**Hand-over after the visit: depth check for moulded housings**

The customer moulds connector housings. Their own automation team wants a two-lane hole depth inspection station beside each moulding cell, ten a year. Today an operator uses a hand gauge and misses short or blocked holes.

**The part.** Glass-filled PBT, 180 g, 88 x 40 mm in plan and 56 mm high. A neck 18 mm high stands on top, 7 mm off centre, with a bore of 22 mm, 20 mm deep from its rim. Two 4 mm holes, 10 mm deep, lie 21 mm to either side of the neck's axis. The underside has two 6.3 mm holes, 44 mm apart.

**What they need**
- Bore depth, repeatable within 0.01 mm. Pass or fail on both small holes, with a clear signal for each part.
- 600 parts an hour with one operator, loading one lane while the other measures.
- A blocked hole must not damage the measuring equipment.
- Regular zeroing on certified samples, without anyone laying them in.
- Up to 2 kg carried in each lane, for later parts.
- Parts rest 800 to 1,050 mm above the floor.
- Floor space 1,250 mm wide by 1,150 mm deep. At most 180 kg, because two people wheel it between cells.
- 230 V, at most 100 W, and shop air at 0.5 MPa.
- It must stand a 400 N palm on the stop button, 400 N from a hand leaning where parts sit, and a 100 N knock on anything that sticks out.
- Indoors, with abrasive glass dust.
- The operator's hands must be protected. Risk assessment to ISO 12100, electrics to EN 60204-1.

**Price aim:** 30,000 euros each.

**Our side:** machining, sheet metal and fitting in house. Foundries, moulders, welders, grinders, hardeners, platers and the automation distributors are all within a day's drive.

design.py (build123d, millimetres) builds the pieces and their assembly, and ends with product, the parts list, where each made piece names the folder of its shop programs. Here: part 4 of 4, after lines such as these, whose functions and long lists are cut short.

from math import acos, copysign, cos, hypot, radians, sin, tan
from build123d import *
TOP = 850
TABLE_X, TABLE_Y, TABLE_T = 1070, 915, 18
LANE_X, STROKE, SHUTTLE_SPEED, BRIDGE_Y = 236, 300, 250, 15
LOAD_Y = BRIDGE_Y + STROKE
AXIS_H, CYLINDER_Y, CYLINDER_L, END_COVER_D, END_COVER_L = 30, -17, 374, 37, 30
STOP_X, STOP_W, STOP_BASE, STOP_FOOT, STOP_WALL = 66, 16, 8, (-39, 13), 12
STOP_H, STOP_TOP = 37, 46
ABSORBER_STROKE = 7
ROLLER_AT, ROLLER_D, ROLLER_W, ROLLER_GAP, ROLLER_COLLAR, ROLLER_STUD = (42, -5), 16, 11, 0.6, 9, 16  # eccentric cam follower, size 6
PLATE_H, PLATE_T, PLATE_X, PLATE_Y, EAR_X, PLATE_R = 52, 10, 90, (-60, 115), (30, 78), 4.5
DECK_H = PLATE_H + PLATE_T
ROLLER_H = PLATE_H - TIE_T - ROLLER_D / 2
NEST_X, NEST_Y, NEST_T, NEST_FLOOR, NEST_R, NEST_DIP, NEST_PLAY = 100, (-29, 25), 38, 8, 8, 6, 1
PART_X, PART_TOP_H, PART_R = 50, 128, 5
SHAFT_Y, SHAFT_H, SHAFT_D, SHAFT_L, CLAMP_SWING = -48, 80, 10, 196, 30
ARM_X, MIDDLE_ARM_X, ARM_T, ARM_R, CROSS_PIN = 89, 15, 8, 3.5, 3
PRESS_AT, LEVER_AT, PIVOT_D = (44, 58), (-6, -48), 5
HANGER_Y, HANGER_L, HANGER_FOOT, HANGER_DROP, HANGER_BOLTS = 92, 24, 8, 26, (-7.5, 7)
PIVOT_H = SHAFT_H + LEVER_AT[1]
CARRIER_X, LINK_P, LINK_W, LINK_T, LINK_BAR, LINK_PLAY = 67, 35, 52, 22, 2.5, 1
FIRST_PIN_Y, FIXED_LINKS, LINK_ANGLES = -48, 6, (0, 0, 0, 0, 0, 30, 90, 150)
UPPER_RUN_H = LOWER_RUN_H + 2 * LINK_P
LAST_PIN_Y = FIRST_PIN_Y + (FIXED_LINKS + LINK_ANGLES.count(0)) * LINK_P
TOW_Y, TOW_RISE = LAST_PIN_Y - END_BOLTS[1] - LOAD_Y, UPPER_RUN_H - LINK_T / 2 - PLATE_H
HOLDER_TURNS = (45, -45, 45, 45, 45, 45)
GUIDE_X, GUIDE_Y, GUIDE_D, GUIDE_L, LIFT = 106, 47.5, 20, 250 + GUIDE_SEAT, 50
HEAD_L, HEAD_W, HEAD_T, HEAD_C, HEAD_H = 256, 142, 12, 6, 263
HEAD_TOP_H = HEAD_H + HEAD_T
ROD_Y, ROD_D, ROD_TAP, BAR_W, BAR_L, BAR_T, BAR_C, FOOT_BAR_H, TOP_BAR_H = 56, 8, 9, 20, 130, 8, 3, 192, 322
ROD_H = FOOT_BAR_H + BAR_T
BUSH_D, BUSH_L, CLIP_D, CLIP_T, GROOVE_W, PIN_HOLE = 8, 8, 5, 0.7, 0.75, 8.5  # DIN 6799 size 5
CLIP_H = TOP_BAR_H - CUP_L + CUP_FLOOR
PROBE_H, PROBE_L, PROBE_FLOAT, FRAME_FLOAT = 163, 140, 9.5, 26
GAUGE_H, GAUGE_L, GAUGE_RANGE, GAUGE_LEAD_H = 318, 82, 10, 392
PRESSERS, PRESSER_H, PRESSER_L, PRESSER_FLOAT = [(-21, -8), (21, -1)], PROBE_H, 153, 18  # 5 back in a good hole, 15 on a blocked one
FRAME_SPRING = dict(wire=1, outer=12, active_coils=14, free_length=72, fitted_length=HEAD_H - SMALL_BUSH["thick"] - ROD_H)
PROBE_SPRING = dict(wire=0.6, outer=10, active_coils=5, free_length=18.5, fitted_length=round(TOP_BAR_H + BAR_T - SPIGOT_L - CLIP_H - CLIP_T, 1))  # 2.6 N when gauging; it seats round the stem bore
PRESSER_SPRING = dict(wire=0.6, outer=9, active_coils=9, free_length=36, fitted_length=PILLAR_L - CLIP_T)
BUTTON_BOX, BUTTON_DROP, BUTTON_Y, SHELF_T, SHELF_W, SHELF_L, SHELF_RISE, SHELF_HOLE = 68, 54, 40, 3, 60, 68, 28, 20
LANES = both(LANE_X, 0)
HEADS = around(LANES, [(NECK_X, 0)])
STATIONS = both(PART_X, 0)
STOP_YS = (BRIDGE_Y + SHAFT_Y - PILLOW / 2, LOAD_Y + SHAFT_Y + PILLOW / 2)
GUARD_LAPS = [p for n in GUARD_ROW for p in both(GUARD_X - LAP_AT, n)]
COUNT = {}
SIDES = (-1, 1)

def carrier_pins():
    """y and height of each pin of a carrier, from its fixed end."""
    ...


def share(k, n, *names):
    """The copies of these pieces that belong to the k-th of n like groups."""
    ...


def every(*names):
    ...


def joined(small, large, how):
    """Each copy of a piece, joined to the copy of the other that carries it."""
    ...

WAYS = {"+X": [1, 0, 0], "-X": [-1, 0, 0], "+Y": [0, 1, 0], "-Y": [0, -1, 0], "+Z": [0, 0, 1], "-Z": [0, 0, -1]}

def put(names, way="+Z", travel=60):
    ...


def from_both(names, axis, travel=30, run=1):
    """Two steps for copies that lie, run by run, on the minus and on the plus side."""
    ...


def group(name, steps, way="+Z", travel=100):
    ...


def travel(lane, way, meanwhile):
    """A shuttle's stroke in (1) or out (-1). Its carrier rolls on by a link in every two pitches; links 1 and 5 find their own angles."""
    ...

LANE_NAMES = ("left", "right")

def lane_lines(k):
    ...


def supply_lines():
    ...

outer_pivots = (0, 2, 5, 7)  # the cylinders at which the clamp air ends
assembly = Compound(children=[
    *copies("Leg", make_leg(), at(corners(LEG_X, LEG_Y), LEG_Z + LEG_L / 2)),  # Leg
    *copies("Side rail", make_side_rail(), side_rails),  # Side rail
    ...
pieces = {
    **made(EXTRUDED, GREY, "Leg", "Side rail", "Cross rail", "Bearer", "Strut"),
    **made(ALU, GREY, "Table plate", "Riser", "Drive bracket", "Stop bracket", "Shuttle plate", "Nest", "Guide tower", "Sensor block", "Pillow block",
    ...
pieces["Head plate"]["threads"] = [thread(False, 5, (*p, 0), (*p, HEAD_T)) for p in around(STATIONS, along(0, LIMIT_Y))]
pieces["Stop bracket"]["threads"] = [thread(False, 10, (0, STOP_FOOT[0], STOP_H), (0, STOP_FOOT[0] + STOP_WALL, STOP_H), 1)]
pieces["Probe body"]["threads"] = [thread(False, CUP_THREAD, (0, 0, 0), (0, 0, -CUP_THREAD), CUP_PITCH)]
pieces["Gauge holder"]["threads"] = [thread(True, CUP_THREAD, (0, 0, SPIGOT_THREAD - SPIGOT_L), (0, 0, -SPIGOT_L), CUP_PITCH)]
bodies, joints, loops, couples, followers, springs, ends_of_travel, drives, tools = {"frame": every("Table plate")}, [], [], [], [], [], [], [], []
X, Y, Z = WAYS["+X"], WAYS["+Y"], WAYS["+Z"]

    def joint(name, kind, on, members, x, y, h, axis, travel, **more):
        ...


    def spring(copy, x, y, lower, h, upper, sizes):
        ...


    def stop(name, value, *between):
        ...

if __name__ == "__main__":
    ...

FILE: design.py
    for k, lane in enumerate(LANE_NAMES):
        lane_x, head_x, shuttle, head = LANES[k][0], HEADS[k][0], f"{lane} shuttle", f"{lane} head"
        joint(shuttle, "slide", "frame", share(
            k, 2, "Shuttle plate", "Rail block", "Block screw", "Shuttle rod", "Shuttle coupling", "Rod nut", "Coupling nut", "Drive bracket", "Drive screw", "Tie bar", "Tie screw",
            "Dog", "Dog screw", "Pillow dowel", "Pillow screw", "Nest", "Nest dowel", "Nest screw", "Guide tower", "Tower screw", "Rest pad", "Locating pin", "Workpiece", "Master part", "Sensor block",
            "Sensor block screw", "Presence sensor", "Sensor set screw", "Standoff", "Shuttle cover", "Shuttle cover screw", "Grommet", "Pillow block", "Pillow bush",
            "Hanger", "Hanger screw", "Hanger pin", "Carrier moving end", "Tow bracket", "Tow screw", "Moving end screw", "Moving end nut"), lane_x, LOAD_Y, AXIS_H, Y, [-STROKE, 0])
        drives.append({"joint": shuttle, "by": share(k, 2, "Shuttle cylinder", "Shuttle rod"), "rated": 345, "peak": 400, "speed": SHUTTLE_SPEED})  # bore 32, rod 12, at 0.5 MPa
        tools.append({"on": f"Nest-{2 * k + 1}", "at": [lane_x, LOAD_Y, TOP + PART_TOP_H], "payload_kg": 2})
        for n, (place, value) in enumerate((("rear", -STROKE), ("front", 0))):
            plunger = f"Absorber plunger-{2 * k + n + 1}"
            joint(f"{lane} {place} absorber", "slide", "frame", [plunger], lane_x + (1 - 2 * n) * STOP_X, STOP_YS[n], STOP_H, Y, [-ABSORBER_STROKE, 0])
            followers.append({"joint": f"{lane} {place} absorber", "between": [plunger, f"Dog-{2 * k + 2 - n}"], "toward": 1 - 2 * n})
            stop(shuttle, value, f"Dog-{2 * k + 1 + n}", f"Stop bolt-{2 * k + n + 1}")
        for n, side in enumerate(SIDES):
            joint(f"{lane} roller {n + 1}", "hinge", "frame", share(2 * k + n, 4, "Roller"), lane_x + side * ROLLER_AT[0], ROLLER_AT[1], ROLLER_H, X, None)
            couples.append({"follows": f"{lane} roller {n + 1}", "drive": shuttle, "between": share(2 * k + n, 4, "Roller", "Tie bar"), "friction": True})

        before = "frame"
        for n, (copy, (y, h), angle) in enumerate(zip(share(k, 2, "Carrier link")[FIXED_LINKS:], carrier_pins()[FIXED_LINKS:], LINK_ANGLES)):
            bend = angle - ((0,) + LINK_ANGLES)[n]
            joint(f"{lane} link {n + 1}", "hinge", before, [copy], SIDES[k] * CARRIER_X, y, h, X, [-10 * (n > 0) - bend, 70 - bend], limp=True)
            before = f"{lane} link {n + 1}"
        loops.append({"between": [before, shuttle], "at": [SIDES[k] * CARRIER_X, LAST_PIN_Y, TOP + UPPER_RUN_H], "axis": X})

        for f, place, y in ((2 * k, "front", LOAD_Y), (2 * k + 1, "rear", BRIDGE_Y)):
            clamp = f"{lane} {place} clamp"
            joint(clamp, "hinge", shuttle, share(f, 4, "Clamp shaft", "Shaft spacer", "Lever arm", "Middle arm", "Cross pin", "Bumper", "Twin pad", "Twin pad screw", "Lever pin"),
                  lane_x, y + SHAFT_Y, SHAFT_H, X, [0, CLAMP_SWING])  # over an empty nest it shuts 6 degrees further
            drives.append({"joint": clamp, "by": share(2 * f, 8, "Clamp cylinder", "Clamp rod"), "rated": 7.7, "peak": 9.6, "speed": 100})
            for n, side in enumerate(SIDES):
                x, barrel, rod = lane_x + side * ARM_X, f"{lane} {place} cylinder {n + 1}", f"{lane} {place} rod {n + 1}"
                joint(barrel, "hinge", shuttle, share(2 * f + n, 8, "Clamp cylinder") + share(f, 4, "Clamp plug") * (2 * f + n in outer_pivots), x, y + HANGER_Y, PIVOT_H, X, [-1.7, 0.2])
                joint(rod, "slide", barrel, share(2 * f + n, 8, "Clamp rod"), x, y, PIVOT_H, Y, [0, 25])
                loops.append({"between": [rod, clamp], "at": [x, y + SHAFT_Y + LEVER_AT[0], TOP + PIVOT_H], "axis": X})

        joint(head, "slide", "frame", share(
            k, 2, "Head plate", "Guide shaft", "Guide shaft screw", "Shaft collar", "Collar screw", "Lift rod", "Floating joint", "Lift rod nut", "Upper joint nut", "Lower joint nut",
            "Rod bush", "Rod bush screw", "Upper limit screw", "Upper limit nut", "Lower limit screw", "Lower limit nut", "Plate bush", "Pillar", "Presser yoke", "Yoke bush", "Yoke screw",
            "Depth switch", "Depth switch screw", "Sensor hub", "Hub screw"), head_x, BRIDGE_Y, HEAD_H, Z, [-LIFT, 0])
        drives.append({"joint": head, "by": share(2 * k, 4, "Lift cylinder", "Lift rod"), "rated": 600, "peak": 800, "speed": 80, "brake": True})
        tools.append({"on": f"Head plate-{k + 1}", "at": [head_x, BRIDGE_Y, TOP + PROBE_H], "payload_kg": 1})
        stop(head, -LIFT, f"Shaft collar-{4 * k + 1}", f"Buffer-{4 * k + 1}")
        for n, (station_x, _) in enumerate(STATIONS):
            s, x, frame, probe = 2 * k + n, head_x + station_x, f"{lane} frame {n + 1}", f"{lane} probe {n + 1}"
            parts = share(s, 4, "Master part", "Workpiece")
            joint(frame, "slide", head, share(s, 4, "Foot bar", "Probe rod", "Rod collar", "Rod collar screw", "Foot bar screw", "Top bar", "Top bar screw", "Reference sleeve",
                                              "Sleeve bush", "Probe body", "Gauge holder", "Gauge clamp screw", "Gauge", "Frame spring"), x, BRIDGE_Y, FOOT_BAR_H, Z, [0, FRAME_FLOAT])
            joint(probe, "slide", frame, share(s, 4, "Probe pin", "Probe clip", "Probe spring"), x, BRIDGE_Y, PROBE_H, Z, [0, PROBE_FLOAT])
            joint(f"{lane} gauge {n + 1}", "slide", frame, share(s, 4, "Gauge plunger"), x, BRIDGE_Y, GAUGE_H, Z, [0, GAUGE_RANGE])
            stop(frame, FRAME_FLOAT, *share(s, 4, "Foot bar", "Lower limit screw"))
            stop(probe, PROBE_FLOAT, f"Probe clip-{2 * s + 2}", f"Probe body-{s + 1}")
            followers += [{"joint": frame, "between": [f"Reference sleeve-{s + 1}", *parts], "toward": -1}, {"joint": probe, "between": [f"Probe pin-{s + 1}", *parts], "toward": -1}]
            followers.append({"joint": f"{lane} gauge {n + 1}", "between": share(s, 4, "Gauge plunger", "Probe pin"), "toward": -1})
            spring(f"Probe spring-{s + 1}", x, BRIDGE_Y, probe, CLIP_H + CLIP_T, frame, PROBE_SPRING)
            for m, (side, (dx, dy)) in enumerate(zip(SIDES, PRESSERS)):
                p, presser = 2 * s + m, f"{lane} presser {2 * n + m + 1}"
                spring(f"Frame spring-{p + 1}", x, BRIDGE_Y + side * ROD_Y, frame, ROD_H, head, FRAME_SPRING)
                joint(presser, "slide", head, share(p, 8, "Presser pin", "Presser clip", "Presser spring"), x + dx, BRIDGE_Y + dy, PRESSER_H, Z, [0, PRESSER_FLOAT])
                stop(presser, PRESSER_FLOAT, f"Presser clip-{2 * p + 2}", f"Head plate-{k + 1}")
                followers.append({"joint": presser, "between": [f"Presser pin-{p + 1}", *parts], "toward": -1})
                spring(f"Presser spring-{p + 1}", x + dx, BRIDGE_Y + dy, presser, HEAD_TOP_H + CLIP_T, head, PRESSER_SPRING)

    def housings(f):
        return share(f // 2, 2, ("Workpiece", "Master part")[f % 2])

    # The screws on shuttles and heads, and the gauge holders, are also set with medium threadlocker
    # Pads, locating pins and dowels also get retaining compound, since a tighter fit would yield the aluminium
    joins = [
        *joined("Nest dowel", "Shuttle plate", "press"), *joined("Pillow dowel", "Shuttle plate", "press"), *joined("Riser dowel", "Table plate", "press"),
        *joined("Rest pad", "Nest", "press"), *joined("Locating pin", "Nest", "press"),
        *[[part, pad, "rests"] for f in range(4) for n, part in enumerate(housings(f)) for pad in share(2 * f + n, 8, "Rest pad")],
        *joined("Pillow bush", "Pillow block", "press"), *joined("Cross pin", "Clamp shaft", "press"), *joined("Lever pin", "Lever arm", "press"),
        *[[pin, limb, "press"] for f in range(4) for pin, limb in zip(share(f, 4, "Cross pin"), share(f, 4, "Lever arm", "Middle arm"))],
        *joined("Hanger pin", "Hanger", "press"), *joined("Grommet", "Shuttle cover", "snap"),
        *joined("Post holder", "Post", "clamp"), *joined("Shaft collar", "Guide shaft", "clamp"), *joined("Gauge holder", "Gauge", "clamp"),
        *joined("Reference sleeve", "Foot bar", "press"), *joined("Sleeve bush", "Reference sleeve", "press"),
        *joined("Plate bush", "Head plate", "press"), *joined("Yoke bush", "Presser yoke", "press"),
        # The fittings' collets grip the plugs
        *[[plug, f"Clamp cylinder-{n + 1}", "press"] for f, n in enumerate(outer_pivots) for plug in share(f, 4, "Clamp plug")],
        *[[plug, f"Lift cylinder-{3 * k + 1}", "press"] for k in (0, 1) for plug in share(k, 2, "Lift plug", "Lowering valve")],
        *joined("Buffer", "Guide bush", "rests"), *joined("Cover side", "Cover top", "glue"), *joined("Cover flange", "Cover side", "glue"),
        *joined("Entry strip", "Control box", "snap"), *joined("Mains inlet", "Control box", "snap"),
        ["Terminal strip-1", "DIN rail-1", "snap"], *[[device, "DIN rail-2", "snap"] for device in every("Power supply", "Controller", "Safety relay")],
    ]

    # Order of assembly
    def rail_with_screws(name, k, axis, way, travel):
        """The end screws are started on the bench; their heads then slide along the slots of what the rail joins."""
        screws = share(k, COUNT[name], name + " screw")
        return group(f"{name.lower()} {k + 1}", [put([f"{name}-{k + 1}"]), *from_both(screws[::-1], axis, run=len(screws) // 2)], way, travel)

    def top_frame():
        nuts, halves = every("Table nut"), []
        for k, outside in enumerate(("-X", "+X")):
            half = rail_with_screws("Bearer", k, "Y", "+Z", 60) + [put(nuts[2 + k:6:2], "-Y", 450), put(every("Box nut")[k::2], "+Y", 150)]
            half += rail_with_screws("Strut", k, "X", "-Y", 350) + [put([nuts[6 + k]], outside, 120)]
            halves.append(half + rail_with_screws("Side rail", 2 + k, "Y", "+Y", 350) + [put([nuts[k]], "-Y")])
        front = share(0, 2, "Result nut") + share(1, 3, "Shelf nut") + share(1, 2, "Result nut")
        steps = halves[0] + rail_with_screws("Cross rail", 2, "X", "+X", 300) + rail_with_screws("Cross rail", 3, "X", "+X", 300) + [put([n], "+X", 800) for n in front]
        return steps + group("right half of the top frame", halves[1], "+X", 300)

    def fixture_steps(f):
        own = lambda *names: share(f, 4, *names)
        k, rear = divmod(f, 2)
        below = [] if rear else [put(share(k, 2, name), "-Z") for name in ("Dog", "Dog screw", "Tow bracket", "Tow screw")]
        return [put(own("Shuttle plate")), put(own("Nest dowel", "Pillow dowel")), put(own("Hanger"), "-Z"), put(own("Hanger screw")), *below,
                *[put(share(2 * f + n, 8, "Clamp cylinder", "Clamp rod"), "-Z") for n in (0, 1)], *from_both(own("Hanger pin"), "X"), put(own("Clamp plug"), "-Y", 12)]

    def clamp_steps(f):
        """The shaft is held by its flat and takes one piece at a time; each arm is pinned before the next piece goes on."""
        own = lambda *names: share(f, 4, *names)
        bumpers, pins = own("Bumper"), own("Cross pin")
        middle = [put(own("Middle arm")), put(own("Twin pad"), "-X"), put(own("Twin pad screw"), "+X"), put(bumpers[2:], "-Z", 80)]
        steps = [put(own("Clamp shaft")), *group(f"middle arm {f + 1}", middle, "+X", 130), put(pins[2:], "-Y")]
        for n, way in enumerate(("-X", "+X")):
            part = lambda *names: share(2 * f + n, 8, *names)
            steps += group(f"pillow {2 * f + n + 1}", [put(part("Pillow block")), put(part("Pillow bush"), way)], way) + [put(part("Shaft spacer"), way)]
            steps += group(f"lever arm {2 * f + n + 1}", [put(part("Lever arm")), put([bumpers[n]], "-Z", 130)], way) + [put([pins[n]], "-Y")]
        return steps

    def nest_steps(f):
        own = lambda *names: share(f, 4, *names)
        steps = group(f"nest {f + 1}", [put(own("Nest")), put(own("Rest pad", "Locating pin", "Guide tower")), put(own("Tower screw"))])
        steps += [put(own("Nest screw")), put(housings(f), travel=90)]
        return steps + group(f"clamp {f + 1}", clamp_steps(f), travel=130) + [put(own("Pillow screw")), *from_both(own("Lever pin"), "X")]

    def roller_steps(n):
        inside, outside = ("+X", "-X")[::1 - 2 * (n % 2)]
        return group(f"roller {n + 1}", [put(share(n, 4, "Roller bracket")), put(share(n, 4, "Roller stud", "Roller"), inside), put(share(n, 4, "Roller nut"), outside)])

    def drive_steps(k):
        own = lambda *names: share(k, 2, *names)
        return group(f"shuttle drive {k + 1}", [
            put(own("Shuttle cylinder", "Shuttle rod", "Band switch")), *from_both(own("Cylinder foot")[::-1], "Y", 400), *from_both(own("Nose nut")[::-1], "Y", 400),
            *[put(own(name), "+Y") for name in ("Rod nut", "Shuttle coupling", "Drive bracket", "Coupling nut")]])

    def stop_steps(n):
        behind, before = ("-Y", "+Y")[::1 - 2 * (n // 2 % 2)]
        insert = share(n // 2, 4, "Absorber", "Absorber plunger") if n % 2 else share(n // 2, 4, "Stop bolt")
        return [put(insert, behind), put(share(n, 8, "Stop nut"), before)]

    def head_steps(k):
        own = lambda *names: share(k, 2, *names)
        steps = [put(own("Head plate")), put(own("Plate bush")), put(own("Rod bush"), "-Z"), put(own("Rod bush screw"), "-Z"), put(own("Guide shaft")), put(own("Guide shaft screw"), "-Z"),
                 put(own("Sensor hub")), put(own("Hub screw")), put(own("Presser pin"), "-Z"), put(own("Presser clip"), "-Y", 10), put(own("Presser spring", "Pillar"))]
        for p in range(4 * k, 4 * k + 4):  # each yoke lines up on its pin before it is screwed down
            part = lambda *names: share(p, 8, *names)
            steps += group(f"yoke {p + 1}", [put(part("Presser yoke")), put(part("Yoke bush")), put(part("Depth switch")), put(part("Depth switch screw"), "-Z")])
        steps.append(put(own("Yoke screw")))
        for s in (2 * k, 2 * k + 1):
            part = lambda *names: share(s, 4, *names)
            upper_clip, lower_clip = part("Probe clip")
            steps += group(f"upper limit {s + 1}", [put(part("Upper limit screw")), put(part("Upper limit nut"), "-Z")])
            steps += group(f"lower limit {s + 1}", [put(part("Lower limit screw")), put(part("Lower limit nut"))], "-Z")
            steps += group(f"foot {s + 1}", [
                put(part("Foot bar")), put(part("Reference sleeve"), "-Z"), *from_both(part("Sleeve bush"), "Z"), put(part("Probe rod")), put(part("Foot bar screw"), "-Z"),
                put(part("Frame spring"), travel=130)], "-Z", 140)
            steps += [put(part("Rod collar")), *from_both(part("Rod collar screw"), "Y")]
            steps += group(f"probe {s + 1}", [
                put(part("Probe body")), *group(f"pin {s + 1}", [put(part("Probe pin")), put([upper_clip], "-X", 15)], travel=170), put([lower_clip], "-X", 15),
                put(part("Probe spring")), put(part("Top bar")), put(part("Gauge holder")), put(part("Gauge", "Gauge plunger"), travel=70), put(part("Gauge clamp screw"), "-Y")], travel=200)
            steps.append(put(part("Top bar screw")))
        return steps

    def bridge_steps():
        """The ball bushes go on last, over shafts that already stand in their seats."""
        steps = [put(every("Bridge plate"))]
        for n, switches in enumerate(([], share(0, 2, "Groove switch"), share(1, 2, "Groove switch"), [])):
            steps.append(put(share(n, 4, "Lift cylinder", "Lift rod") + switches, "-Z"))
        steps += [put(every("Lift plug", "Lowering valve"), "-Y", 12), put(every("Lead clip"), "-Z"), put(every("Clip screw"), "-Z")]
        steps += [put(every("Lift cylinder screw")), *[put(every(name), "-Z") for name in ("Lift rod nut", "Floating joint", "Upper joint nut")]]
        steps += group("left head", head_steps(0), "-Z", 150) + group("right head", head_steps(1), "-Z", 150)
        steps += [put(every("Lower joint nut"), "-Z"), put(every("Guide bush"), travel=130), put(every("Guide bush screw"))]
        return steps + [put(every("Buffer"), travel=90), put(every("Shaft collar")), put(every("Collar screw"), "+Y", 50)]

    def earth_steps(n, outside, inside):
        return [put(share(n, 2, "Earth stud"), outside), *[put(share(n, 2, name), inside, 20) for name in ("Earth lock washer", "Earth nut", "Earth lug", "Lug nut")]]

    def guard_steps():
        screws, nuts, laps = every("Panel screw"), every("Panel nut"), len(GUARD_LAPS)
        return [put(every("Top panel")), put(every("Back panel"), "+Y"), put(every("Side panel"), "-Z"), put(screws[:laps]), put(nuts[:laps], "-Z", 15),
                put(screws[laps:], "-Y"), put(nuts[laps:], "+Y", 15)]

    def box_steps():
        return [put(every("Control box")), put(every("Entry strip"), "-Y"), *earth_steps(0, "-X", "+X"), put(every("DIN rail"), "+Y", 150), put(every("DIN screw"), "+Y", 150)]

    order = [
        *group("top frame", top_frame()), put(every("Leg"), "-Z"), put(share(0, 3, "Shelf nut") + share(2, 3, "Shelf nut")),
        *[step for k in (0, 1) for step in rail_with_screws("Side rail", k, "Y", "-Z", 60) + rail_with_screws("Cross rail", k, "X", "-Z", 60)],
        put(every("Foot plate"), "-Z"), put(every("Foot plate screw"), "-Z"), *[put(share(n, 4, "Caster body", "Caster foot", "Caster wheel"), "-Z", 20) for n in range(4)],
        put(every("Table plate")), put(every("Table screw")),
        put(every("Post holder")), put(every("Post")), put(every("Holder screw")),
        *[put([screw], [copysign(1, turn), -1, 0], 80) for screw, turn in zip(every("Holder clamp screw"), HOLDER_TURNS)],
        put(every("Carrier tray")), put(every("Tray screw", "Riser dowel")), put(every("Riser")), put(every("Rail")),
        put(every("Rail screw")), put(every("Rail block"), "+Y", 160), *drive_steps(0), *drive_steps(1), put(every("Cylinder foot screw")),
        *from_both(every("Speed controller")[::-1], "X", 40, 2), put(every("Stop bracket")), put(every("Stop bracket screw")), *[step for n in range(8) for step in stop_steps(n)],
        *[step for n in range(4) for step in roller_steps(n)], put(every("Roller bracket screw")),
        *[step for f in (0, 2) for step in group(f"fixture {f + 1}", fixture_steps(f))], put(every("Block screw", "Drive screw")),
        put(every("Tie bar"), "-Y"), *[step for f in (1, 3) for step in group(f"fixture {f + 1}", fixture_steps(f))], put(every("Tie screw")),
        put(every("Carrier fixed end", "Carrier moving end")), put(every("Fixed end screw", "Moving end screw")), put(every("Moving end nut"), "-Z", 15),
        *[{"put": list(pair), "in_place": "opened"} for pair in zip(share(0, 2, "Carrier link"), share(1, 2, "Carrier link"))],  # each chain is laid in whole and snapped to its ends
        *[step for f in range(4) for step in nest_steps(f)], put(every("Sensor block")), put(every("Sensor block screw")), put(every("Presence sensor"), "+Y", 70),
        put(every("Sensor set screw", "Standoff")), put(every("Shuttle cover"), "+Y", 100), put(every("Shuttle cover screw")), *from_both(every("Grommet"), "X", 10),
        *group("bridge", bridge_steps(), travel=300), put(every("Bridge screw")),
        put(every("Amplifier")), put(every("Amplifier screw")),
        *group("cover", [put(every("Cover top")), *from_both(every("Cover side"), "X"), *from_both(every("Cover flange"), "X")]), put(every("Cover screw")),
        put(every("Button shelf"), "+Y"), put(every("Shelf screw"), "+Y", 20), *[put(share(n, 2, "Start box", "Start button")) for n in (0, 1)], put(every("Stop box", "Stop button")),
        put(every("Button box screw"), "-Z", 20), put(every("Valve manifold", "Check valve"), "-Z"), put(every("Air unit"), "-Z"), put(every("Valve screw"), "-Z", 20),
        *group("control box", box_steps(), "-Z"), put(every("Mains inlet"), "-X", 25),
        *[{"put": every("Box screw")[k::2], "path": [[0, 0, -30], [-30 * side, 0, 0], [0, 200, 0]]} for k, side in enumerate(SIDES)],
        put(every("Terminal strip", "Power supply", "Controller", "Safety relay"), "+Y", 150),
        put(every("Result box"), "+Y"), put(every("Result screw"), "+Y", 20),
        {"group": "lid", "steps": [put(every("Box lid")), *earth_steps(1, "+Y", "-Y")]}, {"put": ["@lid"], "path": [[0, 15, 0], [0, 0, -70], [0, 150, 0]]}, put(every("Lid screw"), "+Y", 20),
        *group("guard", guard_steps(), travel=600), put(every("Panel foot screw")),
    ]

    product = {
        "name": "Two-lane hole depth inspection station",
        "yearly": 10,
        "pieces": pieces, "bodies": bodies, "joins": joins, "joints": joints, "loops": loops, "couples": couples, "stops": ends_of_travel,
        "followers": followers, "springs": springs, "drives": drives, "tools": tools, "order": order,
        # 230 V, 0.6 A: inlet with its two-pole switch and fuse, power supply;
        # earth from the inlet to its own stud, and from there to the supply, the lid's stud and the earth terminal; the box is screwed to the frame.
        # 24 V, 4.2 A: power supply, terminal strip; from there controller 0.4 A, safety relay 0.2 A, amplifiers 0.2 A, sensors 0.3 A, result boxes 0.2 A.
        # 24 V from the safety relay, three safe outputs: the dump valve (0.1 A, own lead), and the eight coils of each lane (0.2 A, controller outputs, multi-pole lead).
        # Stop button: its own lead to the safety relay, which cuts all three outputs and so dumps the air; a reset button on each result box restores them.
        # Start buttons: a lead each to the safety relay. A lane's output is live while both are held, or while its switches say shuttle in and head down;
        # letting go stops the lane that moves, dumps nothing, and leaves the other lane clamped and gauging while this one is loaded.
        # Controller inputs, 28 of 32: eight reed switches, four presence sensors, the pressure switch (a lead each), eight depth switches (a hub and a lead to a head),
        # two zero and two reset buttons, and the state of the three safe outputs, which is its start signal.
        # Controller outputs, 26 of 32: sixteen coils, and the four red and green lamps and two buzzers of the result boxes (a lead to a box). Four entry ways are spare.
        # Four gauges: a lead each to an amplifier; each amplifier has one lead for its supply and RS-485.
        # Air, 0.5 MPa: coupling, air unit, 8 mm hose, manifold, a regulator to each shuttle and clamp valve; 6 mm hoses to shuttles and heads, 4 mm through the carriers to the clamps.
        # Every valve is 5/3 and vents both lines at its centre. Shuttles and clamps are throttled on the way in, so they lose their force at once, can be pushed back
        # by hand, and start again without a jump. A head's two lines are both shut by its check block, so it stands where it is; the block's button bleeds it.
        # The ties that hold the lines to the middle post, the table and the frame's slots are not drawn
        "cables": lane_lines(0) + lane_lines(1) + supply_lines(),
        "show": [
            {"move": {f"{lane} {place} clamp": CLAMP_SWING for lane in LANE_NAMES for place in ("front", "rear")}, "seconds": 0.4},
            {"move": {f"{lane} {place} clamp": 0 for lane in LANE_NAMES for place in ("front", "rear")}, "seconds": 0.4},
            {"move": {"left head": -LIFT, "right head": -LIFT}, "seconds": 0.7},  # zero on the masters
            {"move": {"left head": 0, "right head": 0}, "seconds": 0.7},
            *travel("left", 1, {}),
            *travel("right", 1, {"left head": (0, -LIFT)}),
            {"move": {"left head": 0, "right head": -LIFT}, "seconds": 0.7},
            *travel("left", -1, {"right head": (-LIFT, 0)}),
            *travel("right", -1, {}),
        ],
        "spec": {
            "grams": 172000,
            "volts": 230, "watts": 100,
            "loads": [  # a palm on the stop button, a hand leaning on a nest, a knock on a carrier's end
                {"on": "Stop button-1", "newtons": 400, "way": WAYS["-Z"], "at": [0, TABLE_Y / 2 + BUTTON_Y, TOP + 38]},
                {"on": "Nest-2", "newtons": 400, "way": WAYS["-Z"], "at": [-LANE_X, BRIDGE_Y, TOP + DECK_H + NEST_T]},
                {"on": "Tow bracket-1", "newtons": 100, "way": WAYS["-Z"], "at": [-CARRIER_X, LOAD_Y + TOW_Y, TOP + PLATE_H + TOW_RISE]},
            ],
        },
    }
